We mould plastic parts and small assemblies for toy brands, with our own tools and lines, and I want a product of our own to fill them. A chain of toy shops will take 100,000 a year of a foldable quadcopter with a camera, for teenagers and first-time pilots. They'll fly it at home and in the garden on dry, calm days. It may cost us 22 dollars to build. The remote is a separate project.

Folded, it has to fit a 130 x 80 x 55 mm tray in the box. It folds and opens by hand and stays put either way. Aim for 125 g in the air; 160 g is the most I'll accept. It runs on one 3.7 V lithium cell, hovers for 12 minutes at about 19 W, and still pushes 1.5 times its weight at 3.7 V. Users change the battery without tools and can't put it in wrong; it charges from the micro-USB lead we pack with everything. Our last flying toy came back with worn motors, so I want 50 hours out of these. Someone will shove an open arm with 8 N at the motor: it may give way, but it mustn't break or stay bent. A broken propeller should be a screwdriver job. The phone gets a live 720p picture, aimed anywhere from straight ahead to straight down; setting that before take-off is fine. It should hover on the spot indoors, with no satellite signal. One button on top must stop the motors even if the flight software hangs.

We have a toolroom, presses of all sizes, stamping, turning and milling, welding and printing, and a board line. Outside we can get castings, extrusions, rubber, springs, headed parts, motors, cells and radio modules.

## Design

**1. What the brief asks of the rotors**

The mass budget is 30 g hull, 16 g arms, 23 g motors, 5 g blades, 46 g battery, 15 g boards and 5 g camera: 140 g. I size for that, not for the 125 g aim. Four 109 mm rotors should lift 140 g at 8,200 rpm. Thrust grows with speed squared, so 11,000 rpm on 3.7 V gives 140 × (11/8.2)² = 250 g.

A full cell reaches 12,000 rpm, where each rotor needs about 6.8 mN·m. Hover needs 6.8 × (8.2/12)² = 3.2 mN·m. The motor is rated at 4 and peaks at 7. That leaves 3% at full throttle, on an estimate, so I have to measure the torque and set the throttle limit to suit.

**2. Motors without brushes or gears**

Geared brushed motors are cheaper to buy, but brushes and gears are what wear in 50 hours. I take a bought 1303 outrunner, 5,000 rpm/V, with two ball bearings, driving the blades directly. At 1.9 mN·m per ampere, the peak is 6.8/1.9 = 3.6 A. The cost goes into four motor drivers on a board we populate ourselves.

**3. Arms on two levels**

The front arms fold back and the rear arms fold forward. At one level they would have to lie side by side, which is wider than 80 mm, or end to end. They reach 78 and 80 mm from their hinges to the pod ends, so that takes 158 mm against 130. I put the front beams 21 mm above the rear ones. The rear blade bosses top out at 27 mm above the ground, 2 mm under the front beams.

Open, the motors stand 207 mm apart on the diagonal. Front and rear discs clear each other by about 24 mm, and the front tips pass the nose by a little over 2 mm in plan. The price is an order: the front pair opens first, because a rear arm has to pass the front arm's leg.

**4. Blades that fold**

A one-piece 109 mm propeller laid along a folded front arm would make the aircraft 163 mm long. Each rotor therefore has two loose blades that spin flings out and that swing back when they hit something. They are moulded in PA6, which bends before it breaks.

A 0.4 g blade at 27 mm radius and 12,000 rpm pulls about 17 N on its pivot. That calls for a steel shoulder screw, with a 2.2 mm shoulder and M1.6 thread. At 800,000 a year it is cold headed and thread rolled, which wastes far less wire than turning.

**5. Hinges that carry wires and stay put**

Each arm root is an 8.6 mm drum. It stands on a spigot and has a 5 mm journal running in a socket above, with 0.2 mm play across. Three 0.6 mm motor leads go down through the hinge centre and out by a 1.7 mm groove, so none hangs outside the hinge.

An acetal finger presses into a notch in the drum with about 5 N and holds the arm on its stop with 0.02 N·m. The motor's reaction is at most 0.007. The notches lie 3° past the stops, so the finger always pushes the arm home. It lets go at about 0.045 N·m. One spring moulding serves two arms, and the same one fits front and rear, which saves a tool.

Pushed further open with 8 N at the motor, a rear arm bears on a pad 7.7 mm from its hinge: 8 × 72/7.7 = 75 N. Over 2.6 × 5.6 mm that is 5 MPa. The front arms stop on the ends of their hull windows.

**6. A camera set by hand**

A servo would give tilt in flight, but the brief doesn't need it and 22 dollars doesn't leave room for a motor, gears and driver. The head turns 90° on two 4 mm pins, braked by O-rings at an estimated 8 mN·m. Even with all 5 g of head and yoke at the hood's 11.4 mm, gravity makes only 0.6 mN·m. A second camera looks down through the belly to hold position indoors.

**7. A battery that goes in one way**

The cell holds 3.7 × 1.6 = 5.9 Wh; 19 W for 0.2 h takes 3.8. Its case slides into a tunnel from the tail. Bevels on the lower edges block it upside down, its 31 mm wide tail can't enter the 29 mm tunnel back to front, and a thumb latch frees it at about 5 N. The charger and micro-USB socket sit in the pack's nose, so it can only be charged out of the aircraft.

**8. Boards, leads and the stop button**

The flight board is 28.4 × 67.3 mm and floats on four silicone grommets. The button holds all four motor controllers in reset, whatever the flight controller does, and pull-downs keep the bridges off. Two heavy leads loop from the battery socket to the board so that it can float. The video board hangs under the floor, right above the belly vents. The camera's flat cable has a loop in the nose that pays out 12 mm as the head tilts.

**9. Making it**

- Hull, arms, covers, yoke, camera head, button and battery case: ABS, injection moulded. At 100,000 a year the tools spread thin, and the presses are ours. Walls are mostly 1.1 mm with up to 1° of draft, and 2.4 mm at the arm roots.
- Lower body: one slide forms the nose port and another the battery tunnel, which widens by 0.55° a side to release.
- Arm cover: one shape for all four arms, turned end for end on the two mirrored ones.
- Diffuser: milky polycarbonate, so that the ABS studs staked over it soften first.
- Boards: FR4, populated in house.
- Bought: motors, cell, cameras with video board, connectors, switch, grommets, O-rings and standard screws.

**10. Assembly and service**

1. Pass each motor's plug into its arm, screw the motor down, lay the leads and close the cover. Fit the rear blades.
2. Close the camera head round the yoke's pins.
3. Set the rear arms on the belly cover with their spring.
4. Stake the diffuser to the top shell, drop the button into its cup and stake the panel over it.
5. Weld the latch to the battery lid, then the lid to the loaded tray.
6. Fit light board, video board, belly camera and yoke to the lower body. Pass the rear plugs up through the floor and screw on the belly.
7. Add front arms, their spring, battery socket and flight board. Push in the plugs.
8. Screw on the top shell, fit the front blades and slide in the battery.

A blade changes with one screw. With the battery out, four screws from below free the top over the board and front hinges.

**11. Check against the brief**

The lighter cell and walls I ask about under mass aren't in the model below; I need your answer before its release, because the moulds fix the walls.

- Folded size: met, 118 × 68 × 48 mm in a 130 × 80 × 55 mm tray. The height is over the front blade bosses, 2 mm above my own nominal 46.
- Mass: the 160 g limit is met at an estimated 140 g; the 125 g aim is missed by 15 g. A 1,300 mAh cell would save about 36 × 300/1,600 = 7 g, but 12 minutes would then use 79% of it, and the other 8 g would have to come out of the hull and arm walls, which the 8 N shove needs. Is that worth it to you, or will 140 g do?
- 12 minutes at 19 W on one 3.7 V cell: to be tested; the sum uses 64% of the cell.
- Thrust of 1.5 times weight: 250/140 = 1.8 by estimate; to be tested.
- Folding by hand and staying put: met on paper for the arms at 0.02 against 0.007 N·m; detent force to be tested, and the creep of the always-loaded finger to be worked out. Missed for the folded blades, which swing loose: they need a clip.
- 8 N shove: to be tested. The pad stress is low, but I haven't worked out the lug behind it, the hinge pins or the window edges that stop the front arms; that has to come before release.
- 50 motor hours: to be tested.
- Tool-free battery, one way in, micro-USB charging: met.
- Propeller change with a screwdriver: met, one cross-recess screw a blade. Spares must include a screw with fresh thread locker.
- 720p picture, ahead to straight down: met by the bought module and the 90° tilt; the link is to be tested.
- Hover on the spot indoors: to be tested.
- Independent motor stop: to be tested; the reset lines and pull-downs are there for it.
- Dry, calm use: garden flight to be tested; the hull is vented and unsealed, which dry days allow.
- Teenagers and first-time pilots: not shown. The blades swing back but have no guards; whether they need them must be settled.
- 100,000 a year: not shown. Moulding, heading and our board line suit it, but cavities, cycle times and assembly hours for 3 million mouldings must be planned.
- 22 dollars: not costed, and it must be before the tools are ordered. Hand tilt, shared springs and covers, headed screws and in-house moulding serve it.

Still open: the battery connector is rated 15 A against a 14.5 A peak, and the motor plugs 3 A against 2.9. That is too close for estimated currents, so I need larger connectors or a lower throttle limit. The grommets don't stop rotor vibration at 137 to 200 Hz, so the gyro filters must, which flight tests from hover to full throttle have to prove. One trade-off I accept: the picture isn't stabilised.

design.py (build123d, millimetres) builds the pieces and their assembly, and ends with product, the parts list, where each made piece names the folder of its shop programs. Its other words: bodies: what moves as one, the first standing still; joins: how the copies of a body hold; joints: a tree, each at 0 in the pose drawn; after: joints that move first; holds_by: the pair that keeps a setting, or hand, or load; lifted: off the floor for this move; stops: copies that meet at the end of a range; followers: pushed along until they touch; cables: drawn only; order: each copy with the way it comes from, and how far; show: about six seconds of the product at work; comes_out: pulls right out; bends: pressed aside as the other moves; limbs: a latch, tab or flap that bends as part of its piece; yearly: how many are made in a year; spec: the ratings, loads, sizes and flows of such a product; drives: what moves each axis; tools: tool points with their payload; balances: it walks, flies, swims or balances. Part 1 of 2:

FILE: design.py
"""Folding camera quadcopter, folded. The nose points to -y, the aircraft's left is +x, the feet stand on z = 0."""

import math
from functools import cache

from build123d import *


ADD, CUT, KEEP = Mode.ADD, Mode.SUBTRACT, Mode.INTERSECT
LOW = (Align.CENTER, Align.CENTER, Align.MIN)
DRAFT, SLIGHT = math.tan(math.radians(1)), math.tan(math.radians(0.6))  # on walls; on ribs and bosses
SHUT_OFF = math.tan(math.radians(3))  # on a window's edges, where the halves of the mould meet
TAPER = math.tan(math.radians(0.55))  # along the battery tunnel
WALL = 1.1
PLAY = 0.2  # between mouldings that run on each other

# Hull
NOSE, CHEST, WAIST = -56, -36, 15.8
PARTING, FLOOR = 39, 17.6
BELLY, BELLY_FRONT = 9.2, -25
# y, half width, top, fall of the crown, underside of the shoulders, its edge radius
HULL = [(NOSE, 21.5, 46.3, 0.1, 34.5, 4.2), (-50, 22.4, 46.65, 0.15, 34.2, 4.3), (-43, 23.2, 46.9, 0.2, 32.6, 3.8), (-36, 23.7, 47.05, 0.25, 30.2, 2.2), (-30, 23.9, 47.1, 0.3, 29.7, 1.5),
        (-20, 24, 47.1, 0.35, 29.7, 1.5), (-8, 23.3, 47.05, 0.6, 29.7, 1.5), (12, 22.4, 46.85, 1, 29.7, 1.5), (32, 21.6, 46.3, 1, 29.7, 1.5), (56, 21, 45, 1, 29.7, 1.5)]
SHOULDER_ROUND, NOSE_RIM = 6.6, 1.4
SHOULDER_BACK = [(27, NOSE - 12), (27, -11.6)]
STERN = [(WAIST, 46.5, 2.4), (0, 48.5, 60)]
# The top shell's plan at three heights: height, wall across, half outline
SPINE = [(PARTING, 1.05, [*SHOULDER_BACK, (WAIST, -5.2, 2), *STERN]),
         (43.8, 1.2, [SHOULDER_BACK[0], (27, -11.8), (15.6, -5.3, 2), (13.6, 43.8, 4), (0, 47, 35)]),
         (47.5, 1.5, [SHOULDER_BACK[0], (27, -12.4), (14.4, -5.4, 2), (10.2, 40.2, 4.5), (0, 43.4, 25)])]
SCOOP = [(18.8, -36.2, 3.5), (26, -40), (26, -15.4), (18.8, -19.6, 3.5)]
SCOOP_SILL, SCOOP_DEPTH = 41.7, 0.55
BAND = [(9.8, NOSE - 1), (11.4, -38, 60), (11.2, -8.5, 6), (5.8, 11.6, 2)]
PANEL = [(7.1, -53.8, 2.2), (8.7, -36, 50), (8.6, -14, 5), (4, 2.6, 2)]
DIFFUSER, TRIM_PLATE = 1.3, 1.05
PORT_Z, PORT_D, PORT_BORE, LIP_HALF = 37.2, 4.2, 2.8, 13
BUTTON_AT, BUTTON_D, BUTTON_TOP = (0, -13.2), 7.1, 47
BUTTON_TRAVEL, BUTTON_PLAY = 0.25, 0.3  # it stands on the switch, its flange clear of the panel
BUTTON_Z, FLANGE_D, FLANGE_T, FLANGE_FLAT, STEM_D, CUP_FLOOR = 45.55, 9.3, 0.8, 3.9, 2, 44.3
STAKE_SEAT, STUD_D, STAKE_D, STAKE_HIGH = 44, 1.6, 2.8, 0.6
TRIM_STUDS, PANEL_STUDS = [(13, -46), (13, -22), (12.8, -10), (9.8, 6)], [(0, -46), (0, -3)]

# Thread-forming screws: diameter, length, head, head height; and their holes
SHELL_SCREW, LONG_SCREW, SMALL_SCREW = (1.7, 5, 3.2, 1.4), (1.7, 6, 3.2, 1.4), (1.4, 4, 2.7, 1.15)
BOARD_SCREW, BOARD_SCREW_FLANGE = (1.4, 3, 2.7, 1.3), 5
PILOT, PILOT_SMALL, CLEAR, CLEAR_SMALL = 1.35, 1.1, 1.9, 1.6
BOSS, BOSS_SMALL, WELL, WELL_SMALL, SEAT = 3.8, 3.2, 3.6, 2.9, 1.2
NOSE_SCREW, TAIL_SCREW, TAIL_PEG, PEG_D = (17, -42), (8, 42.5), (12.6, 41.6), 1.5
BELLY_SCREWS, BELLY_SEAT = [(11.6, -21.4), (6.5, 33)], 13.6

# Arms: the hinge is the origin, the beam runs along +y, z = 0 is its underside
HINGE_X, FRONT_Y, REAR_Y = 19, -20, 39.5
FRONT_Z, REAR_Z = 29, 8
FRONT_LENGTH, REAR_LENGTH = 69.4, 71.8
FRONT_SPLAY, REAR_SPLAY = 1.3, 0.7
FRONT_SWING, REAR_SWING = 115, 117
BEAM_X, BEAM_W, BEAM_H, BEAM_CROWN = 5, 9, 10, 0.5
ROOT_LOW, ROOT_TOP, RAMP = 3.8, 9.4, (15.1, 19.1)
DRUM_D, ELBOW_Y, ELBOW_R, POD_BLEND = 8.6, 7, 5, 3
ROOT_OUT, ROOT_IN = (3.4, -2.3), (-3.3, 2.5)
STEP_AT, STEP_D, DIMPLE_AT = (0, 12), 19, (4.3, 15.4)
ROOT_WALL, DRUM_BORE, JOURNAL_D, JOURNAL_BORE, JOURNAL_TOP = 2.4, 5, 5, 2.4, 13.4
SPIGOT_H, SPIGOT_CORE, THRUST, WIRE_SLOT, WIRE_WAY = 2, 2.4, 0.15, 3, 57
NOTCH, NOTCH_FLANK, NOTCH_BEYOND = 0.9, 55, 3  # depth, degrees from the radius, degrees past each stop
BRACE_FROM, BRACE_PITCH, BRACES, BRACE_LOW, BRACE_T = 25.3, 7, 5, 2.9, 0.9
POD_D, POD_H = 17.2, 8
MOTOR_SEAT, MOTOR_CIRCLE, LEAD_Z = 3.6, 9.5, 6.3
PLUG_WAY = 4.6  # the window from pod to channel passes the motor's plug
LEG = (3.6, (4.5, 6.2), (2.8, 2.8))  # offset along the beam, section at the pod and at the foot
STUB = (0, (5.4, 3.5), (4.4, 2.5))
COVER_Y, COVER_LENGTH, COVER_OFFSET, COVER_SEAT = 39.3, 38, 0.7, 2.4
EAR = [(WAIST - 0.6, 35), (25.4, 35, 2.5), (25.4, 44, 2), (WAIST - 0.6, 44)]
EAR_TOP, EAR_PAD = 22.7, (34, 45)
LOWER_EAR = [(13, 32.6), (24.4, 35.5, 3), (24.4, 45.6, 2.5), (13, 46)]
STOP_LUG, STOP_REACH = [(14, 44), (23.6, 44), (20.4, 49.6, 1), (17.5, 51, 1), (14, 45.6)], (6.4, 9)  # an open rear arm meets it between these lengths of its flank
# The leads leave each spigot by a groove that lies clear of the side on which thrust and detent press
FRONT_GROOVE, REAR_GROOVE, GROOVE_W, GROOVE_DEEP = 215, 255, 1.7, 1.3
GROOVE_BEND, BELLY_LANE = 3.7, (12.4, 33.9)

# Detent spring: the origin lies between the two hinges, on its underside
SPRING_BAR, SPRING_EYE, SPRING_HIGH = -15.5, (6, -13.5), 4.4
EYE_D, EYE_POST, EYE_LOW, EYE_TOP = 5.6, 3.5, 2.5, 3.8
FINGER_X, FINGER_T, FINGER_TIP_T, FINGER_END = 13.7, 2.8, 1.8, 2.4
# The nose meets the drum where the drum's drag points along the finger, so that it leaves a notch alike both ways.
# It is drawn free, into the notch by its preload. At 7 N/mm it presses with 5 N in a notch, holds the arm on its stop with 0.02 N m and lets it go at 0.045 N m.
NOSE_WAY, NOSE_R, NOSE_FLANK, PRELOAD = 163, 0.7, 40, 0.7

# Motor: z = 0 is the underside of its base
BELL_D, BELL_LOW, BELL_TOP, BRIDGE_TOP = 15.6, 4.9, 10.6, 10.8
PIVOT_R = 4.4
SHAFT_D, BEARING_D, BEARING_W, STATOR_D, STATOR_Z, STATOR_H, TEETH, POLES = 1.5, 4, 2, 13, 5, 3, 9, 12
LOBE_H, TUBE_D, MOTOR_THREAD, MOTOR_PITCH = 1.8, 5.2, 1.6, 0.35

# Blade: the pivot is the origin. Span, leading edge, trailing edge, their heights, thickness
BLADE = [(0.6, 1.8, -1.8, 3.3, 2.2, 1.6), (4, 4, -2.4, 3.5, 1.3, 1.3), (10, 5.9, -4.6, 3.6, 0.35, 1), (18, 6.7, -6, 3.5, -0.3, 0.9), (28, 6.1, -6, 3.25, 0.05, 0.85),
         (38, 4.7, -4.8, 2.8, 0.55, 0.8), (46, 3.1, -3.1, 2.35, 1.05, 0.7), (50, 2.1, -1.9, 2.1, 1.35, 0.65)]
BLADE_EDGE, CAMBER = 0.5, 0.04
HUB_D, HUB_H, PIN_HEAD_D, PIN_HEAD_H = 4.5, 4.5, 3.1, 0.9
PIN_D, PIN_SHOULDER, PIN_THREAD, PIN_NECK, END_PLAY = 2.2, 3.6, 2, 1.2, 0.1
CROSS, CROSS_W, CROSS_DEEP = 1.7, 0.45, 0.7
BLADE_LEAN = 0.6  # degrees that a folded blade tips on its pivot to lie over or under its twin

# Camera: the head's origin lies on its tilt axis, and it looks down
TILT_Y, TILT_Z, TILT_RANGE = -48.6, 16.4, 90
HEAD = [(10.3, -11.1, 2.8), (10.3, 5.4, 3.2)]
HEAD_FACE, HEAD_HOOD, HEAD_SHOULDER, HEAD_BACK, HEAD_BEVEL, HEAD_BLEND = -8.7, -11.4, 3, 6.3, 2.5, 1.6
HEAD_SCREW = (2.7, -4.6)
LENS_Y, MODULE, MODULE_H = 0.5, 7, 5.5
DRUM_X, YOKE_DRUM_D, YOKE_ARM_X, YOKE_ARM_Z = (10.8, 16.3), 10.6, 14.6, (14.6, 19.4)
TRUNNION_D, TRUNNION_END, KEY_R, KEY_T, RING_X, RING_CORD, GROOVE_D = 4, 5.2, 3.6, 2, 8.6, 1, 5.6
YOKE_PLATE = 1.8
FLEX_Y, FLEX_W, FLEX_T = -46.3, 5.2, 0.15
HATCH_Y, HATCH_HALF, HATCH_W = -22, 8.6, 3.6  # the floor's opening for the flex and the plugs

# Battery and its tunnel
PACK_FRONT, PACK_HALF, PACK_LOW, PACK_RIM, PACK_TOP = -14.5, 13.8, 19.2, 33.5, 34.6
PACK_KEY, PACK_PAD_X = 2.8, (4.5, 11.4)  # the bevel of its lower edges; its pads below and above
MOUTH_Y, BRIDGE_Y, BULKHEAD, ROOF_TOP = 45, 39, 1.4, 36.4
PACK_TAIL = [(15.6, 53.4, 2), (0, 55.4, 40)]
PACK = [(PACK_HALF, PACK_FRONT, 1.5), (PACK_HALF + (MOUTH_Y - PACK_FRONT) * TAPER, MOUTH_Y + 0.3), (PACK_TAIL[0][0], MOUTH_Y + 0.3), *PACK_TAIL]
CELL, CELL_Y = (24, 57, 12), 23.5  # with room to swell by a tenth
LATCH_FOOT, LATCH_ROOT, LATCH_END, LATCH_HALF, LATCH_PEG, LATCH_GIVE = 25, 31, 54, 6, (3.2, 28), 5
LATCH_LOW, LATCH_HIGH = (34.9, 36.9), (36.8, 38)  # the tongue's faces at its root and at its end; 5 N free it
CATCH_Y, BARB_TOP, BARB_HALF, GRIP_YS = 46.4, 38.7, 4.5, (50, 51.7, 53.4)
PLUG, PLUG_OUT, PLUG_PITCH = (8, 8, 4), 3.4, 3.5
SOCKET, SOCKET_SCREW = (10.4, 5.5, 6.2), (7.4, -17.9)
CHARGER, CHARGER_R, USB, USB_OUT, CHARGE_LED = (22.4, 13, 1), 1.6, (7.5, 5.2, 2.5), 0.7, (-7.2, 4.8)
CELL_LEAD_D, CELL_LEAD_Y, SENSE_AT = 1.6, 0.1, (-5.9, 0.1)

# Boards
BOARD_Z, BOARD_T, BOARD_HALF, BOARD_FRONT, BOARD_REAR = 37.6, 1, 14.2, -29, 38.3
DAMPERS = [(10.2, -12.6), (10.2, 27)]
DAMPER_D, DAMPER_WAIST, DAMPER_BORE, DAMPER_H, DAMPER_FREE = 5.6, 4.2, 3, 0.9, 1  # a flange's height, squeezed and free
LEAD_D, LEAD_PITCH, MOTOR_SOCKET_X, MOTOR_SOCKET_YS, MOTOR_SOCKET = 0.6, 1.2, 10.3, (-25.9, 4.1), (5.4, 4.5, 1.55)
INLET_Y, VIDEO_SOCKET, LIGHT_SOCKET, BARO_AT, ANTENNA_AT = -21, (3, -26.2), (-3.95, -26.2), (-9, 34.4), (7.6, 36.4)
SWITCH_H = 1.5
LIGHT, LIGHT_Y, LIGHT_Z, LIGHT_PADS = (32, 7.6, 0.8), -49.6, 36.2, [(-10.9, 1.6), (-8.9, 1.6)]
VIDEO, VIDEO_Y, VIDEO_Z, VIDEO_SCREWS, VIDEO_LEAD_X = (22, 26, 0.8), -3, 13.6, [(8.5, 7.5), (-8.5, -13.5)], 6.8
FLOW_Y, FLOW_Z, FLOW, FLOW_H, VENT_XS = 16.5, 10.5, 6.5, 4.4, (0, 2.6, 5.2)

SILL = FRONT_Z + ROOT_LOW - PLAY
REAR_SILL = REAR_Z + ROOT_LOW - PLAY
HIP = WAIST - (PARTING - FLOOR) * DRAFT
NOTCH_R = DRUM_D / 2 - ROOT_LOW * DRAFT - NOTCH
SPRINGS = [(FRONT_Y, FRONT_Z + ROOT_LOW), (REAR_Y, REAR_Z + ROOT_LOW + 0.3)]
PLUG_Z = PACK_RIM - PLUG[2] / 2
SOCKET_FACE, SOCKET_LOW = PACK_FRONT - PLAY, PLUG_Z - SOCKET[2] / 2
CHARGER_Y, CHARGER_Z = PACK_FRONT - PLUG_OUT + PLUG[1] + CHARGER[2], PACK_LOW + WALL + CHARGER[1] / 2
BOARD_TOP = BOARD_Z + BOARD_T


def polar(r, degrees):
    return r * math.cos(math.radians(degrees)), r * math.sin(math.radians(degrees))


def pair(x, y, *rest):
    """A point and its twin across the middle plane."""
    return [(x, y, *rest), (-x, y, *rest)]


def twin(solid):
    return [solid, solid.mirror(Plane.YZ)]


def both(half):
    """A symmetric outline from its +x half."""
    return [*half, *[(-p[0], *p[1:]) for p in half[::-1] if p[0]]]


def oblong(x0, x1, y0, y1, r=0):
    return [(x0, y0, r), (x1, y0, r), (x1, y1, r), (x0, y1, r)]


def outline(points, z=0.0, inset=0.0):
    """A closed wire at height z through corners (x, y) or (x, y, radius), moved in by inset."""
    if sum(a[0] * b[1] - a[1] * b[0] for a, b in zip(points, [*points[1:], points[0]])) < 0:
        points = points[::-1]
    runs = []
    for before, p, after in zip([points[-1], *points], points, [*points[1:], points[0]]):
        u, v = (Vector(*p[:2]) - Vector(*before[:2])).normalized(), (Vector(*after[:2]) - Vector(*p[:2])).normalized()
        corner = Vector(p[0], p[1], z) + Vector(-u.Y - v.Y, u.X + v.X) * (inset / (1 + u.dot(v)))
        if len(p) > 2 and p[2]:
            half, r = math.acos(u.dot(v)) / 2, max(p[2] - math.copysign(1, u.cross(v).Z) * inset, 0.2)
            runs.append([corner - u * r * math.tan(half), corner + (v - u).normalized() * (r / math.cos(half) - r), corner + v * r * math.tan(half)])
        else:
            runs.append([corner])
    edges = []
    for run, following in zip(runs, [*runs[1:], runs[0]]):
        if len(run) > 1:
            edges.append(Edge.make_three_point_arc(*run))
        edges.append(Edge.make_line(run[-1], following[0]))
    return Wire(edges)


def prism(points, *levels):
    """An outline raised through levels (z, inset)."""
    if len(levels) == 2 and levels[0][1] == levels[1][1]:
        return Solid.extrude(Face(outline(points, *levels[0])), (0, 0, levels[1][0] - levels[0][0]))
    return Solid.make_loft([outline(points, z, inset) for z, inset in levels], ruled=True)


def drafted(points, wide, narrow, inset=0.0, slope=DRAFT):
    """An outline that is true at the height wide and draws in toward the height narrow."""
    return prism(points, (wide, inset), (narrow, inset + abs(narrow - wide) * slope))


def slab(points, z0, z1, inset=0.0):
    return prism(points, (z0, inset), (z1, inset))


def across(points, x0, x1):
    """An outline in (y, z), drawn along x."""
    return slab(points, x0, x1).moved(Location(Plane.YZ))


def lengthwise(points, y0, y1):
    """An outline in (x, z), drawn along y."""
    return slab(points, -y1, -y0).moved(Location(Plane.XZ))


def strip(path, width):
    """The outline of a band along corners (u, v, bend radius)."""
    sides, ways = [[], []], [(Vector(*b[:2]) - Vector(*a[:2])).normalized() for a, b in zip(path, path[1:])]
    for k, (a, b, r) in enumerate(path):
        u, v = ways[max(k - 1, 0)], ways[min(k, len(ways) - 1)]
        for side, way in zip(sides, (1, -1)):
            p = Vector(a, b) + Vector(-u.Y - v.Y, u.X + v.X) * (way * width / 2 / (1 + u.dot(v)))
            side.append((p.X, p.Y, r and r - way * math.copysign(width / 2, u.cross(v).Z)))
    return sides[0] + sides[1][::-1]


def turned(*levels):
    """A round solid about z through levels (z, diameter)."""
    rim = [(0, 0, levels[0][0]), *[(d / 2, 0, z) for z, d in levels if d], (0, 0, levels[-1][0])]
    return Solid.revolve(Face(Wire.make_polygon(rim)), 360, Axis.Z)


def post(d, tip, root):
    """A boss of diameter d at its tip, or the pin for a hole, with its draft."""
    return turned((tip, d), (root, d + 2 * abs(root - tip) * SLIGHT))


def pilot(d, mouth, depth):
    """The hole for a thread-forming screw, with its lead-in; depth is negative downward."""
    way = math.copysign(1, depth)
    taper = abs(depth) * SLIGHT
    return turned((mouth, d + 0.4), (mouth + 0.3 * way, d + taper), (mouth + depth, d - taper))


def blended(rows, at):
    """The row at that station, on curves through the rows that never overshoot them."""
    rates = [[(v - u) / (b[0] - a[0]) for u, v in zip(a, b)] for a, b in zip(rows, rows[1:])]
    slopes = [rates[0], *([2 * p * q / (p + q) if p * q > 0 else 0 for p, q in zip(a, b)] for a, b in zip(rates, rates[1:])), rates[-1]]
    k = max([0, *(i for i, row in enumerate(rows[:-1]) if row[0] <= at)])
    h = rows[k + 1][0] - rows[k][0]
    t = (at - rows[k][0]) / h
    return [(1 + 2 * t) * (1 - t) ** 2 * a + t * (1 - t) ** 2 * h * p + t * t * (3 - 2 * t) * b + t * t * (t - 1) * h * q for a, b, p, q in zip(rows[k], rows[k + 1], slopes[k], slopes[k + 1])]


def depth_at(y, inset):
    """Walls thicken toward the rim of the nose."""
    return inset + (NOSE_RIM - WALL) * max(0, 1 - (y - NOSE) / 14) ** 2 * (inset > 0.8)


def crown_edges(y, inset):
    """The hull's section above the parting."""
    _, half, top, fall, *_ = blended(HULL, y)
    t = depth_at(y, inset)
    w, flat, edge = half - t, half - SHOULDER_ROUND, top - fall - t
    full = 0.7 - 0.09 * max(0, 1 - (y - NOSE) / 16) ** 2
    reach, rise = full * (w - flat), full * (edge - PARTING)
    corner = [(w, PARTING), (w - rise * 2 * DRAFT, PARTING + rise), (flat + reach, edge - reach * 2 * fall / flat), (flat, edge)]
    curves = [corner, [(flat, edge), (0, edge + 2 * fall), (-flat, edge)], [(-x, z) for x, z in corner[::-1]]]
    return [Edge.make_bezier(*[(x, y, z) for x, z in curve]) for curve in curves], w


def chin_edges(y, inset):
    """The section of nose and shoulders below the parting."""
    _, half, _, _, low, r = blended(HULL, y)
    t = depth_at(y, inset)
    w, z = half - t, low + t * math.hypot(1, blended(HULL, y + 0.5)[4] - blended(HULL, y - 0.5)[4])
    high = max(low + r, z + 0.3)
    side = w - (PARTING - high) * DRAFT
    flat = side - 1.4 * (high - z)
    corner = [(side, high), (side - 0.55 * (high - z) * DRAFT, high - 0.55 * (high - z)), (flat + 0.55 * (side - flat), z), (flat, z)]
    curves = [[(w, PARTING), corner[0]], corner, [(flat, z), (-flat, z)], [(-x, v) for x, v in corner[::-1]], [(-side, high), (-w, PARTING)]]
    return [Edge.make_bezier(*[(x, y, v) for x, v in curve]) for curve in curves], w


def closed(edges, w, y, z):
    corners = [(-w, y, PARTING), (-w, y, z), (w, y, z), (w, y, PARTING)]
    return Wire([*edges, *(Edge.make_line(a, b) for a, b in zip(corners, corners[1:]))])


@cache
def roof(inset):
    """All that lies under the hull's upper skin, or so far inside it."""
    return Solid.make_loft([closed(*crown_edges(y, inset), y, PARTING - 2) for y in range(NOSE - 2, 55, 8)])


@cache
def chin(inset):
    """All that lies over the lower skin of nose and shoulders, or so far inside it."""
    return Solid.make_loft([closed(*chin_edges(y, inset), y, PARTING + 2) for y in range(NOSE - 2, 0, 3)])


@cache
def spine(inset):
    """The top shell's plan, with its sloping flanks and bevel."""
    return Solid.make_loft([outline(both(half), z, inset * wall) for z, wall, half in SPINE], ruled=True)


def behind(y):
    return slab(oblong(-40, 40, y, 70), 0, 60)


def hull_plan():
    return both([(WAIST, CHEST, 2), *STERN])


def shoulder_plan():
    return both([*SHOULDER_BACK, (WAIST - 2, -4.1)])


def swung(x, y, degrees, rear=False):
    """Where a point of a left arm lies in plan when the arm is opened so far."""
    p = Vector(x, y).rotate(Axis.Z, -degrees - (REAR_SPLAY if rear else FRONT_SPLAY))
    return (HINGE_X + p.X, REAR_Y - p.Y) if rear else (HINGE_X + p.X, FRONT_Y + p.Y)


def front_window():
    """The room that a front arm sweeps; its ends are the arm's two stops."""
    outer, inner = (BEAM_X + way * (BEAM_W / 2 - ROOT_LOW * DRAFT) for way in (1, -1))
    return drafted([swung(0, 0, 0), swung(outer, 2, FRONT_SWING), swung(outer, 20, FRONT_SWING), swung(inner, 20, 60), swung(inner, 20, 0), swung(inner, 4, 0)], SILL, PARTING + 1, slope=-SLIGHT)


def groove_line(rear):
    """The middle line of the groove by which the leads leave a left spigot."""
    hinge = Vector(HINGE_X, REAR_Y if rear else FRONT_Y)
    if rear:
        return [hinge, hinge + Vector(*polar(GROOVE_BEND, REAR_GROOVE)), Vector(*BELLY_LANE)]
    return [hinge, hinge + Vector(*polar(8, FRONT_GROOVE))]


def lead_groove(rear):
    sill = REAR_SILL if rear else SILL
    return drafted(strip([(p.X, p.Y, 2.2 * (0 < k < 2 * rear)) for k, p in enumerate(groove_line(rear))], GROOVE_W), sill - GROOVE_DEEP, sill + SPIGOT_H + 1, slope=-SLIGHT)


def socket_bore(mouth, top):
    return turned((mouth, JOURNAL_D + PLAY + 0.6), (mouth + 0.3, JOURNAL_D + PLAY), (top, JOURNAL_D + PLAY - 0.09))


def spigot(sill):
    """With the thrust land that the drum stands on."""
    d, land = DRUM_BORE - PLAY, DRUM_D - 0.6
    return turned((sill - 0.5, land), (sill + THRUST, land), (sill + THRUST, d), (sill + SPIGOT_H - 0.3, d), (sill + SPIGOT_H, d - 0.6))


def stud(top, staked):
    """A heat stake that hangs from top: as set, or as moulded with the same volume."""
    if staked:
        return turned((top, STUD_D + 0.05), (STAKE_SEAT, STUD_D), (STAKE_SEAT, STAKE_D), (STAKE_SEAT - STAKE_HIGH, STAKE_D))
    return turned((top, STUD_D + 0.05), (STAKE_SEAT - STAKE_HIGH * (STAKE_D / STUD_D) ** 2, STUD_D - 0.05))


def under_roof(x, y, inset):
    """The height of the upper skin over a point of its crown, less inset."""
    _, half, top, fall, *_ = blended(HULL, y)
    return top - fall * (x / (half - SHOULDER_ROUND)) ** 2 - depth_at(y, inset)


@cache
def make_top_shell(staked=True):
    journal_seat = FRONT_Z + ROOT_TOP + PLAY
    with BuildPart() as inside:
        with Locations(*pair(*NOSE_SCREW)):
            add(post(BOSS, PARTING, 48))
        with Locations(*pair(*TAIL_SCREW)):
            add(post(BOSS, PARTING, 48))
        with Locations(*pair(HINGE_X, FRONT_Y)):
            add(post(JOURNAL_D + 2.2, PARTING, 48))
        with Locations(*pair(*TAIL_PEG)):
            add(post(PEG_D + 0.7, PARTING, 48))
        add(twin(slab(oblong(17, 26, -40, -14), PARTING, 48).cut(roof(WALL + SCOOP_DEPTH))))
    with BuildPart() as shell:
        add(roof(0))
        add(spine(0), mode=KEEP)
        add((roof(WALL) & spine(WALL)).cut(*inside.solids()), mode=CUT)
        add(behind(NOSE), mode=KEEP)
        add(slab(both(BAND), PARTING + 3, 48), mode=CUT)
        add(twin(prism(SCOOP, (SCOOP_SILL, 0.3), (48, -0.5)).cut(roof(SCOOP_DEPTH))), mode=CUT)
        # Sockets of the front journals
        with Locations(*pair(HINGE_X, FRONT_Y)):
            add(turned((journal_seat, JOURNAL_D + 2.2), (PARTING, JOURNAL_D + 2.2)))
            add(socket_bore(journal_seat, 43), mode=CUT)
        add(twin(post(JOURNAL_D - 0.3, 47, 42).moved(Pos(HINGE_X, FRONT_Y)) & roof(WALL + SCOOP_DEPTH - 0.1)), mode=CUT)
        # Pegs that locate the tail on the lower body
        with Locations(*pair(*TAIL_PEG)):
            add(turned((PARTING - 1, PEG_D - 0.6), (PARTING - 0.7, PEG_D), (PARTING, PEG_D)))
        for at, depth in ((NOSE_SCREW, 6.3), (TAIL_SCREW, 4.5)):
            with Locations(*pair(*at)):
                add(pilot(PILOT, PARTING, depth), mode=CUT)
        for x, y in TRIM_STUDS:
            with Locations(*pair(x, y)):
                add(stud(under_roof(x, y, 0.6), staked))
    return shell.part


def lip_outline(more=0.0):
    """The rise of the nose's lower rim toward the port, in (x, z)."""
    rim = blended(HULL, NOSE)[4] + NOSE_RIM
    return both([(LIP_HALF + 2, rim - 0.8), (LIP_HALF + 2, rim - 0.2 + more), (LIP_HALF - 4, rim + 0.1 + more, 20), (0, PORT_Z + 0.6 + more, 8)])


def button_flange(low, high, more=0.0):
    """A disc with a flat that clocks it."""
    return turned((low, FLANGE_D + 4 * more), (high, FLANGE_D + 4 * more)) & slab(oblong(-9, 9, -9, FLANGE_FLAT + more), low, high)


@cache
def make_diffuser():
    """The nose diffuser and the band round the panel, one light guide."""
    gap, plate = 0.1, WALL + 0.1
    upper, lower = crown_edges(NOSE, WALL + gap)[0], chin_edges(NOSE, WALL + gap)[0]
    lean = (PARTING - 34) * SLIGHT
    with BuildPart() as trim:
        add(slab(both([(BAND[0][0] + 1.4, NOSE + 0.6), *[(x + 1.2, y + (y > 0) * 1.2, r) for x, y, r in BAND[1:]]]), PARTING + 3, 48))
        for x, y in TRIM_STUDS:
            with Locations(*pair(x, y, PARTING + 3)):
                Cylinder(2.1, 6, align=LOW)
        add(roof(plate), mode=KEEP)
        add(slab(both(BAND), PARTING + 3, 48, gap).cut(slab(both(PANEL), PARTING, 49)) & roof(0))
        add(roof(plate + TRIM_PLATE), mode=CUT)
        with BuildPart() as diffuser:
            extrude(Face(Wire([*upper, *lower])), amount=DIFFUSER + 0.2, dir=(0, 1, 0))
            add(across([(NOSE + DIFFUSER - lean, 34), (NOSE + DIFFUSER + 2 * lean, 49), (NOSE + 3, 49), (NOSE + 3, 34)], -25, 25), mode=CUT)
            add(lengthwise(lip_outline(gap), NOSE - 1, NOSE + 3), mode=CUT)
            add(lengthwise(oblong(-PORT_D / 2 - gap, PORT_D / 2 + gap, 30, PORT_Z), NOSE - 1, NOSE + 3), mode=CUT)
            with Locations((0, NOSE, PORT_Z)):
                Cylinder(PORT_D / 2 + gap, 6, rotation=(90, 0, 0), mode=CUT)
        add(across([(NOSE + 0.05 + lean, 34), (NOSE + 0.05, PARTING), (NOSE + 0.15, 45.8, 1), (NOSE + 1.5, 46.7), (NOSE + 1.6, 49), (20, 49), (20, 34)], -25, 25), mode=KEEP)
        # Flat seats under the stakes, and the cup that keeps the button under the panel
        for x, y in [*PANEL_STUDS, *(p for at in TRIM_STUDS for p in pair(*at))]:
            with Locations((x, y)):
                add(turned((STAKE_SEAT, 3.7), (under_roof(x, y, plate + 0.4), 3.7)))
                add(turned((43, STUD_D + 0.15), (48, STUD_D + 0.15)), mode=CUT)
        with Locations(BUTTON_AT):
            add(post(FLANGE_D + 2.3, CUP_FLOOR - WALL, under_roof(*BUTTON_AT, plate + 0.5)))
            add(button_flange(CUP_FLOOR, 48, PLAY / 2), mode=CUT)
            add(turned((43, STEM_D + 0.35), (CUP_FLOOR - 0.3, STEM_D + 0.35), (CUP_FLOOR, STEM_D + 0.95)), mode=CUT)
    return trim.part


@cache
def make_top_panel(staked=True):
    with BuildPart() as panel:
        add(slab(both(PANEL), PARTING + 3, 48, 0.1))
        add(roof(0), mode=KEEP)
        add(roof(WALL + 0.1), mode=CUT)
        with Locations((*BUTTON_AT, 46)):
            Cylinder(BUTTON_D / 2 + 0.15, 6, mode=CUT)
        for x, y in PANEL_STUDS:
            with Locations((x, y)):
                add(stud(under_roof(x, y, 0.6), staked))
    return panel.part


@cache
def make_button():
    """z = 0 is the top of its flange."""
    top, stem = BUTTON_TOP - BUTTON_Z, BOARD_TOP + SWITCH_H - BUTTON_Z
    with BuildPart() as button:
        add(button_flange(-FLANGE_T, 0))
        add(turned((0, BUTTON_D), (top - 0.2, BUTTON_D - 0.05), (top, BUTTON_D - 0.45)))
        add(post(BUTTON_D - 2.1, top - WALL, -FLANGE_T), mode=CUT)
        add(post(STEM_D, stem, top - WALL))  # stem
        with BuildSketch(Plane.XY.offset(top)):
            Circle(2.4)
            Circle(1.95, mode=CUT)
            with Locations((0, -2)):
                Rectangle(1.9, 2, mode=CUT)
            with Locations((0, -1.3)):
                Rectangle(0.45, 2.6)
        extrude(amount=-0.15, mode=CUT)
    return button.part


def keyed(half, low, high, more=0.0):
    """The battery's section in (x, z), grown by more. Its lower edges are bevelled, so it goes in one way up only."""
    foot, slant = PACK_HALF - PACK_KEY, more * math.sqrt(2)
    return both([(half + more, high + more), (half + more, PACK_LOW + half + more - foot - slant), (foot + slant + low - more - PACK_LOW, low - more)])


def tapering(section, y0, y1):
    """A stretch of the tunnel, which widens toward the tail; section gives the outline for a growth."""
    return Solid.make_loft([Wire.make_polygon([(x, y, z) for x, z, *_ in section((y - PACK_FRONT) * TAPER)]) for y in (y0, y1)], ruled=True)


@cache
def tunnel():
    """The battery's way, with the latch's slot, the room under the tail's bridge and the flared mouth"""
    floor, soffit, end = PACK_LOW - 0.05, PARTING - SEAT - (TAIL_SCREW[1] - PACK_FRONT) * TAPER, 56
    bore = lambda high: lambda more: keyed(PACK_HALF, floor + PLAY, high - PLAY, more + PLAY)
    box = lambda half, low: lambda more: oblong(-half - more, half + more, low - more, soffit + more)
    lip = floor - (MOUTH_Y + 1.6 - PACK_FRONT) * TAPER
    return tapering(bore(PACK_TOP + PLAY), PACK_FRONT, end).fuse(
        tapering(bore(soffit), BRIDGE_Y + WALL, end), tapering(box(LATCH_HALF, PACK_RIM), LATCH_FOOT - 0.6, end), tapering(box(WAIST + 1, floor), MOUTH_Y, end),
        across([(MOUTH_Y + 1.6, lip), (MOUTH_Y + 3.2, lip - 0.6), (end, lip - 0.7), (end, PACK_RIM), (MOUTH_Y + 1.6, PACK_RIM)], -WAIST, WAIST))


def tunnel_shell(inset=WALL):
    """Bulkhead, walls and roof of the tunnel"""
    side = PACK_HALF + PLAY + WALL
    return drafted(oblong(-side, side, PACK_FRONT - BULKHEAD + 0.2, BRIDGE_Y + 2, 0.6), ROOF_TOP + inset - WALL, FLOOR, WALL - inset, -SLIGHT)


def hull_room(inset=WALL):
    return drafted(both([(WAIST, CHEST, 2), (WAIST, BRIDGE_Y + WALL)]), PARTING + 1, FLOOR + inset, inset - DRAFT).cut(tunnel_shell(inset))


def shoulder_room(inset=WALL):
    return (chin(inset) & drafted(shoulder_plan(), PARTING + 1, 28, inset - DRAFT)).cut(tunnel_shell(inset))


def socket_notch():
    """The place of the battery's socket in the bulkhead"""
    return drafted(oblong(-SOCKET[0] / 2, SOCKET[0] / 2, PACK_FRONT - 3, PACK_FRONT), SOCKET_LOW - 0.05, PARTING, -0.05, -SLIGHT)


def catch_window():
    """Where the latch's barb rises into the tail's bridge"""
    return slab(oblong(-BARB_HALF - 0.3, BARB_HALF + 0.3, CATCH_Y - 3.8, CATCH_Y), PARTING - SEAT - 0.1, PARTING + 1)


def spring_post(spring, root):
    """The post that locates an eye of a left detent finger"""
    y, z = SPRINGS[spring]
    return post(EYE_POST, z + EYE_LOW, root).cut(pilot(PILOT, z + EYE_LOW, -4.35 if spring else -6.5)).moved(Pos(SPRING_EYE[0], y + SPRING_EYE[1]))


def port_bore():
    return turned((-1.7, PORT_BORE - 0.7), (-0.5, PORT_BORE - 0.6), (0, PORT_BORE), (0.3, PORT_BORE + 0.3), (0.4, PORT_BORE + 0.3)).moved(Location((0, NOSE, PORT_Z), (90, 0, 0)))


@cache
def make_lower_body():
    deck, spring_y = FLOOR + WALL, FRONT_Y + SPRING_EYE[1]
    with BuildPart() as body:
        add(chin(0))
        add(drafted(shoulder_plan(), PARTING, 28), mode=KEEP)
        add(drafted(hull_plan(), PARTING, FLOOR))
        add([shoulder_room(), hull_room()], mode=CUT)
        add(behind(NOSE), mode=KEEP)
        add(twin(front_window()), mode=CUT)
        # Nose: raised lip and port
        add(lengthwise(lip_outline(), NOSE, NOSE + DIFFUSER))
        with Locations(Location((0, NOSE, PORT_Z), (90, 0, 0))):
            add(turned((-2.7, PORT_D), (0.3, PORT_D)))
        add(slab(oblong(-PORT_D / 2 + 0.02, PORT_D / 2 - 0.02, NOSE + 0.6, NOSE + 2.7), PORT_Z - 2.1, PORT_Z))
        add(port_bore(), mode=CUT)
        # Slots of the light board
        add(twin(drafted(oblong(LIGHT[0] / 2 - 1.2, LIGHT[0] / 2 + 1.2, LIGHT_Y - LIGHT[2] - 1.2, LIGHT_Y + 1.2), 34.8, PARTING, slope=SLIGHT)))
        add(drafted(oblong(-LIGHT[0] / 2 - 0.1, LIGHT[0] / 2 + 0.1, LIGHT_Y - LIGHT[2] - 0.08, LIGHT_Y + 0.08), LIGHT_Z, PARTING + 1, slope=-SLIGHT), mode=CUT)
        # Seats and spigots of the front arms
        with Locations(*pair(HINGE_X, FRONT_Y)):
            add([post(DRUM_D - 0.3, SILL, 30.4), spigot(SILL)])
            add(post(SPIGOT_CORE, 30.7, SILL + SPIGOT_H), mode=CUT)
        add(twin(lead_groove(rear=False)), mode=CUT)
        # Ears of the rear arms; the pads above them draw the other way
        add(twin(lengthwise([(WAIST - 0.9, FLOOR), (WAIST + 0.3, FLOOR), (WAIST + 0.05, PARTING), (WAIST - 0.9, PARTING)], *EAR_PAD)))
        add(twin(prism(EAR, (FLOOR, 0), (EAR_TOP - 0.5, 0.08), (EAR_TOP, 0.5))))
        with Locations(*pair(HINGE_X, REAR_Y)):
            add(socket_bore(FLOOR, EAR_TOP - 0.9), mode=CUT)
        add(twin(drafted(oblong(22.7, 24.3, 36.6, 42.4, 0.6), FLOOR, EAR_TOP - WALL)), mode=CUT)
        # Battery tunnel, its catch, and the seat of the socket on its bulkhead
        add([tunnel(), catch_window(), socket_notch()], mode=CUT)
        with Locations(*pair(*SOCKET_SCREW)):
            add([post(BOSS, SOCKET_LOW, deck - 0.1), drafted(oblong(-1.2, 1.2, 0, PACK_FRONT - SOCKET_SCREW[1] - 0.5), SOCKET_LOW, deck - 0.1, slope=-SLIGHT)])
            add(pilot(PILOT, SOCKET_LOW, -6.5), mode=CUT)
        # Posts of the board's dampers, on which the screws seat
        with Locations(*[at for spot in DAMPERS for at in pair(*spot)]):
            add(turned((ROOF_TOP - 0.1, DAMPER_D), (BOARD_Z - DAMPER_H, DAMPER_D), (BOARD_Z - DAMPER_H, DAMPER_BORE), (BOARD_TOP + DAMPER_H - 0.3, DAMPER_BORE), (BOARD_TOP + DAMPER_H, DAMPER_BORE - 0.4)))
            add(pilot(PILOT_SMALL, BOARD_TOP + DAMPER_H, -3.6), mode=CUT)
        # Screw bosses
        add([post(WELL + 2, PARTING, 29).moved(Pos(*at)) & chin(WALL / 2) for at in pair(*NOSE_SCREW)])
        with Locations(*pair(*NOSE_SCREW)):
            add([post(WELL, PARTING - SEAT, 29), post(CLEAR, PARTING + 1, PARTING - SEAT)], mode=CUT)
        with Locations(*pair(*TAIL_SCREW, PARTING)):
            Hole(CLEAR / 2, depth=SEAT + 0.1)
        with Locations(*pair(*TAIL_SCREW, PACK_LOW)):
            Hole(WELL / 2 + 0.1, depth=PACK_LOW - FLOOR)
        with Locations(*pair(*TAIL_PEG, PARTING)):
            Hole(PEG_D / 2 + 0.08, depth=SEAT + 0.1)
        add(twin(spring_post(0, deck - 0.1)))
        with Locations(*pair(SPRING_EYE[0], spring_y)):
            add(pilot(PILOT, FLOOR, 6.5), mode=CUT)
        with Locations(*[at for spot in BELLY_SCREWS for at in pair(*spot)]):
            add(post(BOSS, BELLY_SEAT, FLOOR))
            add(pilot(PILOT, BELLY_SEAT, 4.35), mode=CUT)
        # Posts of the video board and cradle of the downward camera
        with Locations(*VIDEO_SCREWS):
            add(post(BOSS_SMALL, VIDEO_Z + VIDEO[2], FLOOR))
            add(pilot(PILOT_SMALL, VIDEO_Z + VIDEO[2], 3.8), mode=CUT)
        with Locations((0, FLOW_Y)):
            add(drafted(oblong(-FLOW / 2 - 1.2, FLOW / 2 + 1.2, -FLOW / 2 + 0.6, FLOW / 2 + 1.2, 0.5), FLOOR, FLOW_Z + FLOW_H - 2, slope=SLIGHT))
            add([slab(oblong(-FLOW / 2, FLOW / 2, -FLOW, FLOW / 2), FLOW_Z, FLOW_Z + FLOW_H, -0.1), drafted(oblong(-FLOW / 2, FLOW / 2, -FLOW, FLOW / 2), FLOW_Z + FLOW_H, FLOOR, 0.4, SLIGHT)], mode=CUT)
        # Ways of the camera flex and of the leads with their plugs
        add(prism(oblong(-FLEX_W / 2 - 0.6, FLEX_W / 2 + 0.6, FLEX_Y - 0.9, FLEX_Y + 0.9, 0.5), (32, -0.9), (34.4, 0), (36, 0)), mode=CUT)
        add(slab(oblong(-HATCH_HALF, HATCH_HALF, HATCH_Y - HATCH_W / 2, HATCH_Y + HATCH_W / 2, 0.8), FLOOR - 1, deck + 0.01), mode=CUT)
    return body.part


def belly_plan():
    return both([(WAIST, BELLY_FRONT - 0.4, 2.4), *STERN])


def belly_room(inset=WALL):
    top = WAIST - HIP + inset
    return prism(belly_plan(), (BELLY + inset, top + 1.3 - 0.6 * inset), (BELLY + 1.2 + 0.4 * inset, top + 0.13), (FLOOR + 2, top - 2 * DRAFT))


def rear_window():
    """The room that a rear arm's root sweeps."""
    return drafted([(13, 33.4), (28, 31), (28, 52), (21, 52), (16, 44.3), (13, 44.3)], REAR_SILL, FLOOR + 2, slope=-SHUT_OFF)


def rear_stops():
    """The lug that a left rear arm meets when it is folded, and the pad that it meets when it is open."""
    lean = ROOT_LOW * DRAFT
    inner, a, b = BEAM_X - BEAM_W / 2 + lean, Vector(*ROOT_OUT), Vector(BEAM_X + BEAM_W / 2, ELBOW_Y)
    near, far = STOP_REACH
    flank = [a + (b - a).normalized() * s + (b - a).normalized().rotate(Axis.Z, 90) * (lean - back) for s, back in ((near, 0), (far, 0), (far, WALL), (near, WALL))]
    opened = [swung(p.X, p.Y, REAR_SWING, True) for p in flank]
    return [(14.6, 26.6), swung(inner, 12.4, 0, True), swung(inner, 10.8, 0, True), (14.6, 29.2)], opened


@cache
def make_belly_cover():
    top, deck = WAIST - HIP, BELLY + WALL
    with BuildPart() as belly:
        add(prism(belly_plan(), (BELLY, top + 1.3), (BELLY + 1.2, top + 0.13), (FLOOR, top)))
        add(twin(prism(LOWER_EAR, (BELLY, 0.6), (BELLY + 0.6, 0.03), (REAR_SILL, 0))))
        add(twin(prism(STOP_LUG, (BELLY, 0.7), (BELLY + 0.6, 0.14), (FLOOR, 0))))
        add(belly_room(), mode=CUT)
        add(twin(rear_window()), mode=CUT)
        folded, opened = rear_stops()
        add(twin(prism(folded, (REAR_SILL, 0), (FLOOR, (REAR_SILL - FLOOR) * DRAFT))))
        add(twin(drafted(opened, REAR_SILL - 0.6, FLOOR, -0.8 * DRAFT)))
        with Locations(*pair(HINGE_X, REAR_Y)):
            add(spigot(REAR_SILL))
            add(post(SPIGOT_CORE, deck, REAR_SILL + SPIGOT_H), mode=CUT)
        add(twin(lead_groove(rear=True)), mode=CUT)
        add(twin(spring_post(1, deck - 0.1)))
        for at in BELLY_SCREWS:
            with Locations(*pair(*at)):
                add(post(WELL + 2.5, BELLY_SEAT + 0.8, deck - 0.1))
                add([post(WELL, BELLY_SEAT - SEAT, BELLY - 1), post(CLEAR, BELLY_SEAT + 1, BELLY_SEAT - SEAT)], mode=CUT)
                add(turned((BELLY_SEAT, BOSS + PLAY), (BELLY_SEAT + 0.5, BOSS + PLAY), (BELLY_SEAT + 0.8, BOSS + 0.6)), mode=CUT)
        with Locations(*pair(*TAIL_SCREW, deck)):
            Hole(WELL / 2 + 0.1, depth=WALL + 0.1)
        # Window of the downward camera, and vents
        with Locations((0, FLOW_Y)):
            add(turned((BELLY, 5.8), (deck - 0.3, 4), (deck, 4)), mode=CUT)
        with BuildSketch(Plane.XY.offset(BELLY)):
            with Locations(*[(x, VIDEO_Y) for x in sorted({s * x for x in VENT_XS for s in (1, -1)})]):
                SlotOverall(16, 1.2, rotation=90)
        extrude(amount=WALL, mode=CUT)
    return belly.part


def arm_plan(length, blended_in=False):
    """The beam up to that length, or blended into a pod whose middle lies there."""
    inner, outer = BEAM_X - BEAM_W / 2, BEAM_X + BEAM_W / 2
    end = both([(BEAM_W / 2, -7.7, POD_BLEND), (BEAM_W / 2 + 1.7, -5.5), (BEAM_W / 2 + 1.7, -3)] if blended_in else [(BEAM_W / 2, 0)])
    return [ROOT_OUT, (outer, ELBOW_Y, ELBOW_R), *[(BEAM_X + x, length + y, *r) for x, y, *r in end], (inner, ELBOW_Y + 1.6, 2), ROOT_IN]


def arm_crown(length):
    """What lies over the beam's arched top."""
    reach = BEAM_W / 2 + 2
    fall = BEAM_CROWN * (reach / (BEAM_W / 2)) ** 2
    arch = Edge.make_three_point_arc((BEAM_X - reach, STEP_AT[1], BEAM_H - fall), (BEAM_X, STEP_AT[1], BEAM_H), (BEAM_X + reach, STEP_AT[1], BEAM_H - fall))
    corners = [arch @ 1, Vector(BEAM_X + reach, STEP_AT[1], BEAM_H + 2), Vector(BEAM_X - reach, STEP_AT[1], BEAM_H + 2), arch @ 0]
    return Solid.extrude(Face(Wire([arch, *(Edge.make_line(a, b) for a, b in zip(corners, corners[1:]))])), (0, length, 0))


def arm_braces():
    """Ribs that zigzag along the channel and keep the beam from twisting; the leads pass under them"""
    nodes = [(BEAM_X + (-1) ** k * (BEAM_W / 2 - 1), BRACE_FROM + k * BRACE_PITCH, 0) for k in range(BRACES + 1)]
    return drafted(strip(nodes, BRACE_T), BRACE_LOW, BEAM_H - WALL, slope=-SLIGHT)


def arm_underside(lift=0.0):
    """What lies under an arm's stepped underside."""
    return across([(-30, -40), (110, -40), (110, lift), (RAMP[1], lift), (RAMP[0], ROOT_LOW + lift), (-30, ROOT_LOW + lift)], -30, 40)


def arm_hollows(length):
    """The channel from the drum to the pod, open downward"""
    ceiling = ROOT_TOP - WALL
    run = oblong(BEAM_X - BEAM_W / 2, BEAM_X + BEAM_W / 2, 22.5, length - POD_D / 2 - 0.7)
    cover_end = oblong(BEAM_X - BEAM_W / 2, BEAM_X + BEAM_W / 2, COVER_Y - COVER_LENGTH / 2 - WALL - 0.15, 30)
    channel = drafted(arm_plan(30), -1, ceiling, ROOT_WALL - DRAFT).cut(post(DRUM_D - 0.4, -2, BEAM_H))
    window = drafted(oblong(BEAM_X - PLUG_WAY / 2, BEAM_X + PLUG_WAY / 2, length - POD_D / 2 - 3, length - MOTOR_CIRCLE / 2, 0.9), POD_H - WALL, -1, slope=-SHUT_OFF)
    return [channel, drafted(cover_end, -1, ceiling, WALL - DRAFT), drafted(run, -1, ceiling + 0.3, WALL - DRAFT),
            turned((-1, DRUM_BORE + 0.6), (ROOT_LOW, DRUM_BORE + 0.6), (ROOT_LOW + 0.3, DRUM_BORE + 0.03), (ceiling, DRUM_BORE - 0.05)),
            drafted(oblong(0, 6, -WIRE_SLOT / 2, WIRE_SLOT / 2), -1, ceiling - 0.1).moved(Location((0, 0), WIRE_WAY)),
            window.cut(turned(*[(z, POD_D - 3.2 + 2 * z * SHUT_OFF) for z in (-2, POD_H)]).moved(Pos(BEAM_X, length)))]


def motor_screws(length):
    return [(BEAM_X + x, length + y) for x, y in (polar(MOTOR_CIRCLE / 2, -90 + 120 * k) for k in range(3))]

@cache
def arm(length, swing, height, leg):
    """An arm that opens clockwise, with its drum, beam, pod and leg."""
    offset, upper, lower = leg
    section = lambda size, z, r: outline(oblong(BEAM_X - size[0] / 2, BEAM_X + size[0] / 2, length + offset - size[1] / 2, length + offset + size[1] / 2, r), z)
    with BuildPart() as part:
        add(drafted(arm_plan(length, blended_in=True), 0, BEAM_H + 0.1))
        add(arm_crown(length), mode=CUT)
        add(turned((0, DRUM_D), (BEAM_H, DRUM_D - 2 * BEAM_H * DRAFT)))
        add(arm_underside(), mode=CUT)
        with Locations(STEP_AT):
            add(turned((ROOT_TOP, STEP_D), (BEAM_H + 0.2, STEP_D + 2)), mode=CUT)
        add(slab(oblong(-6, 11, -6, STEP_AT[1]), ROOT_TOP, BEAM_H + 1), mode=CUT)
        with Locations(DIMPLE_AT):
            add(turned((ROOT_TOP - 0.25, 0.9), (ROOT_TOP, 1.5)), mode=CUT)
        with Locations((BEAM_X, length)):
            add(turned((POD_H, POD_D - 0.3), (BEAM_H - 0.6, POD_D + 0.2), (BEAM_H, POD_D + 1.4)), mode=CUT)
            add(turned((0, POD_D - 0.5), (0.3, POD_D), (POD_H, POD_D - 2 * POD_H * DRAFT)))
            add(turned((SEAT, POD_D - 2.4), (POD_H, POD_D - 2.2)), mode=CUT)
        add(Solid.make_loft([section(upper, 0, 1.3), section(lower, 0.4 - height, 0.9), section([v - 0.6 for v in lower], -height, 0.6)], ruled=True))
        with Locations((BEAM_X, length + offset)):
            add(post(1.6, -min(0.4 * height, 9), SEAT), mode=CUT)  # coring
        # Motor seats, journal, channel and detent notches
        with Locations(*motor_screws(length)):
            add(post(5.5, MOTOR_SEAT, SEAT - 0.1))
            add([post(3.4, MOTOR_SEAT - SEAT, 0), post(MOTOR_THREAD + 0.2, MOTOR_SEAT + 1, MOTOR_SEAT - SEAT)], mode=CUT)
        add(turned((ROOT_TOP, JOURNAL_D + 2.2), (ROOT_TOP + THRUST, JOURNAL_D + 2.2), (ROOT_TOP + THRUST, JOURNAL_D), (JOURNAL_TOP - 0.3, JOURNAL_D - 0.07), (JOURNAL_TOP, JOURNAL_D - 0.6)))
        add(arm_hollows(length), mode=CUT)
        add(post(JOURNAL_BORE, ROOT_TOP - WALL - 0.1, JOURNAL_TOP), mode=CUT)
        flank = 1.5 * math.tan(math.radians(NOTCH_FLANK))
        for turn in (-NOTCH_BEYOND, swing + NOTCH_BEYOND):
            with Locations(Location((0, 0), turn + (NOSE_WAY + FRONT_SPLAY if length == FRONT_LENGTH else REAR_SPLAY - NOSE_WAY))):
                add(drafted([(NOTCH_R, 0), (NOTCH_R + 1.5, -flank), (NOTCH_R + 1.5, flank)], ROOT_LOW - 0.1, BEAM_H, slope=-SLIGHT), mode=CUT)
        add(arm_braces())
        # The cover's boss and ledges
        with Locations((BEAM_X + COVER_OFFSET, COVER_Y)):
            add([post(BOSS_SMALL, COVER_SEAT, BEAM_H - WALL), drafted(oblong(0, 3.2, -0.9, 0.9), BEAM_H - WALL, COVER_SEAT + 0.2, slope=SLIGHT)])
            add(pilot(PILOT_SMALL, COVER_SEAT, 6), mode=CUT)
        for y in (COVER_Y - 14, COVER_Y + 14):
            add(drafted(oblong(BEAM_X + 2, BEAM_X + BEAM_W / 2 - 0.6, y - 0.55, y + 0.55), BEAM_H - WALL, WALL, slope=SLIGHT))
    return part.part


def mirrored(shape, plane=Plane.YZ):
    with BuildPart() as part:
        add(shape.mirror(plane))
    return part.part


def make_front_left_arm():
    return arm(FRONT_LENGTH, FRONT_SWING, FRONT_Z, LEG)


def make_front_right_arm():
    return mirrored(make_front_left_arm())


def make_rear_right_arm():
    return arm(REAR_LENGTH, REAR_SWING, REAR_Z, STUB)


def make_rear_left_arm():
    return mirrored(make_rear_right_arm())


@cache
def make_arm_cover():
    """One cover fits all four arms, turned end for end on the mirrored ones"""
    with BuildPart() as cover:
        with BuildSketch():
            RectangleRounded(BEAM_W - 2 * WALL - PLAY, COVER_LENGTH, 0.6)
        extrude(amount=WALL)
        with Locations((COVER_OFFSET, 0)):
            add(post(WELL_SMALL + 2.2, COVER_SEAT, WALL))
            add([post(WELL_SMALL, COVER_SEAT - WALL, 0), post(CLEAR_SMALL, COVER_SEAT, COVER_SEAT - WALL)], mode=CUT)
    return cover.part


@cache
def make_detent_spring():
    """Two fingers whose noses click into the notches of a pair of arms"""
    sin = lambda degrees: math.sin(math.radians(degrees))
    seated = (NOTCH_R * sin(NOTCH_FLANK) + NOSE_R) / sin(NOTCH_FLANK - NOTCH_BEYOND)  # from the hinge to the middle of the nose's round
    tip, bar = Vector(HINGE_X, 0) + Vector(*polar(seated - PRELOAD - NOSE_R / sin(NOSE_FLANK), NOSE_WAY)), FINGER_T / 2
    fore, aft = (math.tan(math.radians(180 - NOSE_WAY + way * NOSE_FLANK)) for way in (-1, 1))
    half = [(FINGER_X, SPRING_BAR - bar, 2), (FINGER_X, tip.Y + (tip.X - FINGER_X) * fore, 1), (tip.X, tip.Y, NOSE_R), (tip.X - (FINGER_END - tip.Y) / aft, FINGER_END),
            (FINGER_X - FINGER_TIP_T, FINGER_END, 0.8), (FINGER_X - FINGER_T, SPRING_BAR + bar, 1.2)]
    with BuildPart() as spring:
        add(drafted(both(half), 0, SPRING_HIGH, slope=-SLIGHT))
        with Locations(*pair(HINGE_X, 0)):
            add(turned((0, 2 * seated - 2 * NOSE_R + 0.8), (1.6, 2 * (seated - NOSE_R - PRELOAD) - 0.2)), mode=CUT)  # lead-in of the nose
        with Locations(*pair(*SPRING_EYE)):
            add(post(EYE_D, 0, SPRING_HIGH))
            add(turned((0, EYE_POST + 0.7), (0.3, EYE_POST + 0.15), (EYE_LOW, EYE_POST + 0.1), (EYE_LOW, CLEAR), (EYE_TOP, CLEAR), (EYE_TOP, WELL), (SPRING_HIGH, WELL)), mode=CUT)
    return spring.part


def blade_sections(shape):
    """The blade's sections at even steps: shape makes a wire of each row."""
    first, last = BLADE[0][0], BLADE[-1][0]
    return [shape(*blended(BLADE, first + (last - first) * k / 14)) for k in range(15)]


def aerofoil(x, lead, trail, lead_z, trail_z, thick):
    middle, z = (lead + trail) / 2, (lead_z + trail_z) / 2 + 2 * CAMBER * (lead - trail)
    skins = [[(x, lead, lead_z + way * BLADE_EDGE / 2), (x, middle, z + way * (thick - BLADE_EDGE / 2)), (x, trail, trail_z + way * BLADE_EDGE / 2)][::way] for way in (1, -1)]
    return Wire([Edge.make_bezier(*skins[0]), Edge.make_line(skins[0][-1], skins[1][0]), Edge.make_bezier(*skins[1]), Edge.make_line(skins[1][-1], skins[0][0])])


@cache
def make_blade_ccw():
    recess = PIN_SHOULDER - 2 * END_PLAY
    with BuildPart() as blade:
        add(Solid.make_loft(blade_sections(aerofoil)))
        Cylinder(HUB_D / 2, HUB_H, align=LOW)
        add(turned((0, PIN_D + 0.5), (0.2, PIN_D + 0.2), (recess - 0.15, PIN_D + 0.2), (recess, PIN_D + 0.5), (recess, PIN_HEAD_D + 0.25), (HUB_H, PIN_HEAD_D + 0.25)), mode=CUT)
    return blade.part


def make_blade_cw():
    return mirrored(make_blade_ccw(), Plane.XZ)


def cross(size, width):
    a, b = size / 2, width / 2
    return [p for k in range(4) for p in ((v.X, v.Y) for v in (Vector(x, y).rotate(Axis.Z, 90 * k) for x, y in ((a, -b), (a, b), (b, b))))]


def blade_screw_profile(shank):
    top = PIN_SHOULDER + PIN_HEAD_H
    return [(-PIN_THREAD, shank - 0.3), (-PIN_THREAD + 0.2, shank), (0, shank), (0, PIN_D), (PIN_SHOULDER - 0.1, PIN_D), (PIN_SHOULDER, PIN_D + 0.2), (PIN_SHOULDER, PIN_HEAD_D), (top - 0.2, PIN_HEAD_D), (top, PIN_HEAD_D - 0.4)]


@cache
def make_blade_screw():
    """A shoulder screw, M1.6; z = 0 is its shoulder."""
    top = PIN_SHOULDER + PIN_HEAD_H
    with BuildPart() as screw:
        add(turned(*blade_screw_profile(MOTOR_THREAD)))
        add(turned((-MOTOR_PITCH, PIN_D), (0, PIN_D)).cut(turned((-1, PIN_NECK), (1, PIN_NECK))), mode=CUT)  # relief that lets the shoulder seat
        add(slab(cross(CROSS, CROSS_W), top - CROSS_DEEP, top), mode=CUT)
    return screw.part


def yoke_pockets():
    """Coring of the drums and their arms, open downward"""
    return [s for one in (drafted(oblong(DRUM_X[0] + 1.2, DRUM_X[1] - 1.2, TILT_Y - 2.3, TILT_Y + 2.3, 0.6), TILT_Z - 6, TILT_Z + 3.5),
                          drafted(oblong(DRUM_X[0] + 1.25, YOKE_ARM_X - WALL, TILT_Y + 1, CHEST - 1.5, 0.4), TILT_Z - 6, YOKE_ARM_Z[1] - WALL)) for s in twin(one)]


@cache
def make_yoke():
    on_axis = Location((0, TILT_Y, TILT_Z), (0, 90, 0))
    inner, outer = DRUM_X
    frame = both([(inner + 0.2, CHEST - 2.2), (inner + 0.2, TILT_Y), (YOKE_ARM_X, TILT_Y), (YOKE_ARM_X, CHEST, 0.6)])
    drum = turned((TRUNNION_END, TRUNNION_D - 0.6), (TRUNNION_END + 0.3, TRUNNION_D), (HEAD[0][0] + 0.1, TRUNNION_D), (HEAD[0][0] + 0.15, 8), (inner, 8), (inner + 0.1, YOKE_DRUM_D),
                  (outer - 1.3, YOKE_DRUM_D), (outer - 0.15, YOKE_DRUM_D - 2), (outer, 0))
    with BuildPart() as yoke:
        add(prism(frame, (YOKE_ARM_Z[0], 0.04), (TILT_Z, 0), (YOKE_ARM_Z[1], 0.06)))
        add(twin(drum.moved(on_axis)))
        # Stop keys and mounting plate
        add(twin(slab(oblong(TRUNNION_END + 0.2, TRUNNION_END + 1.5, TILT_Y - KEY_R, TILT_Y), TILT_Z - KEY_T / 2, TILT_Z + KEY_T / 2)))
        add(slab(both([(9.5, CHEST - 1), (9.5, FRONT_Y + SPRING_EYE[1] + 2.8, 2)]), FLOOR - YOKE_PLATE, FLOOR))
        add(yoke_pockets(), mode=CUT)
        with Locations(*pair(SPRING_EYE[0], FRONT_Y + SPRING_EYE[1], FLOOR)):
            Hole(CLEAR / 2, depth=YOKE_PLATE)
    return yoke.part


def head_bearings():
    """Bores of the trunnions and grooves of the O-rings"""
    bore, groove = TRUNNION_D + PLAY, RING_CORD / 2 + 0.15
    return twin(turned((TRUNNION_END - 0.2, bore), (RING_X - groove, bore), (RING_X - groove, GROOVE_D), (RING_X + groove, GROOVE_D), (RING_X + groove, bore), (11, bore)).moved(Location((0, 0, 0), (0, 90, 0))))


def head_block(root):
    return twin(drafted(oblong(TRUNNION_END + 1.7, HEAD[0][0] - 0.6, -3.9, 3.7), root, 0, slope=SLIGHT))
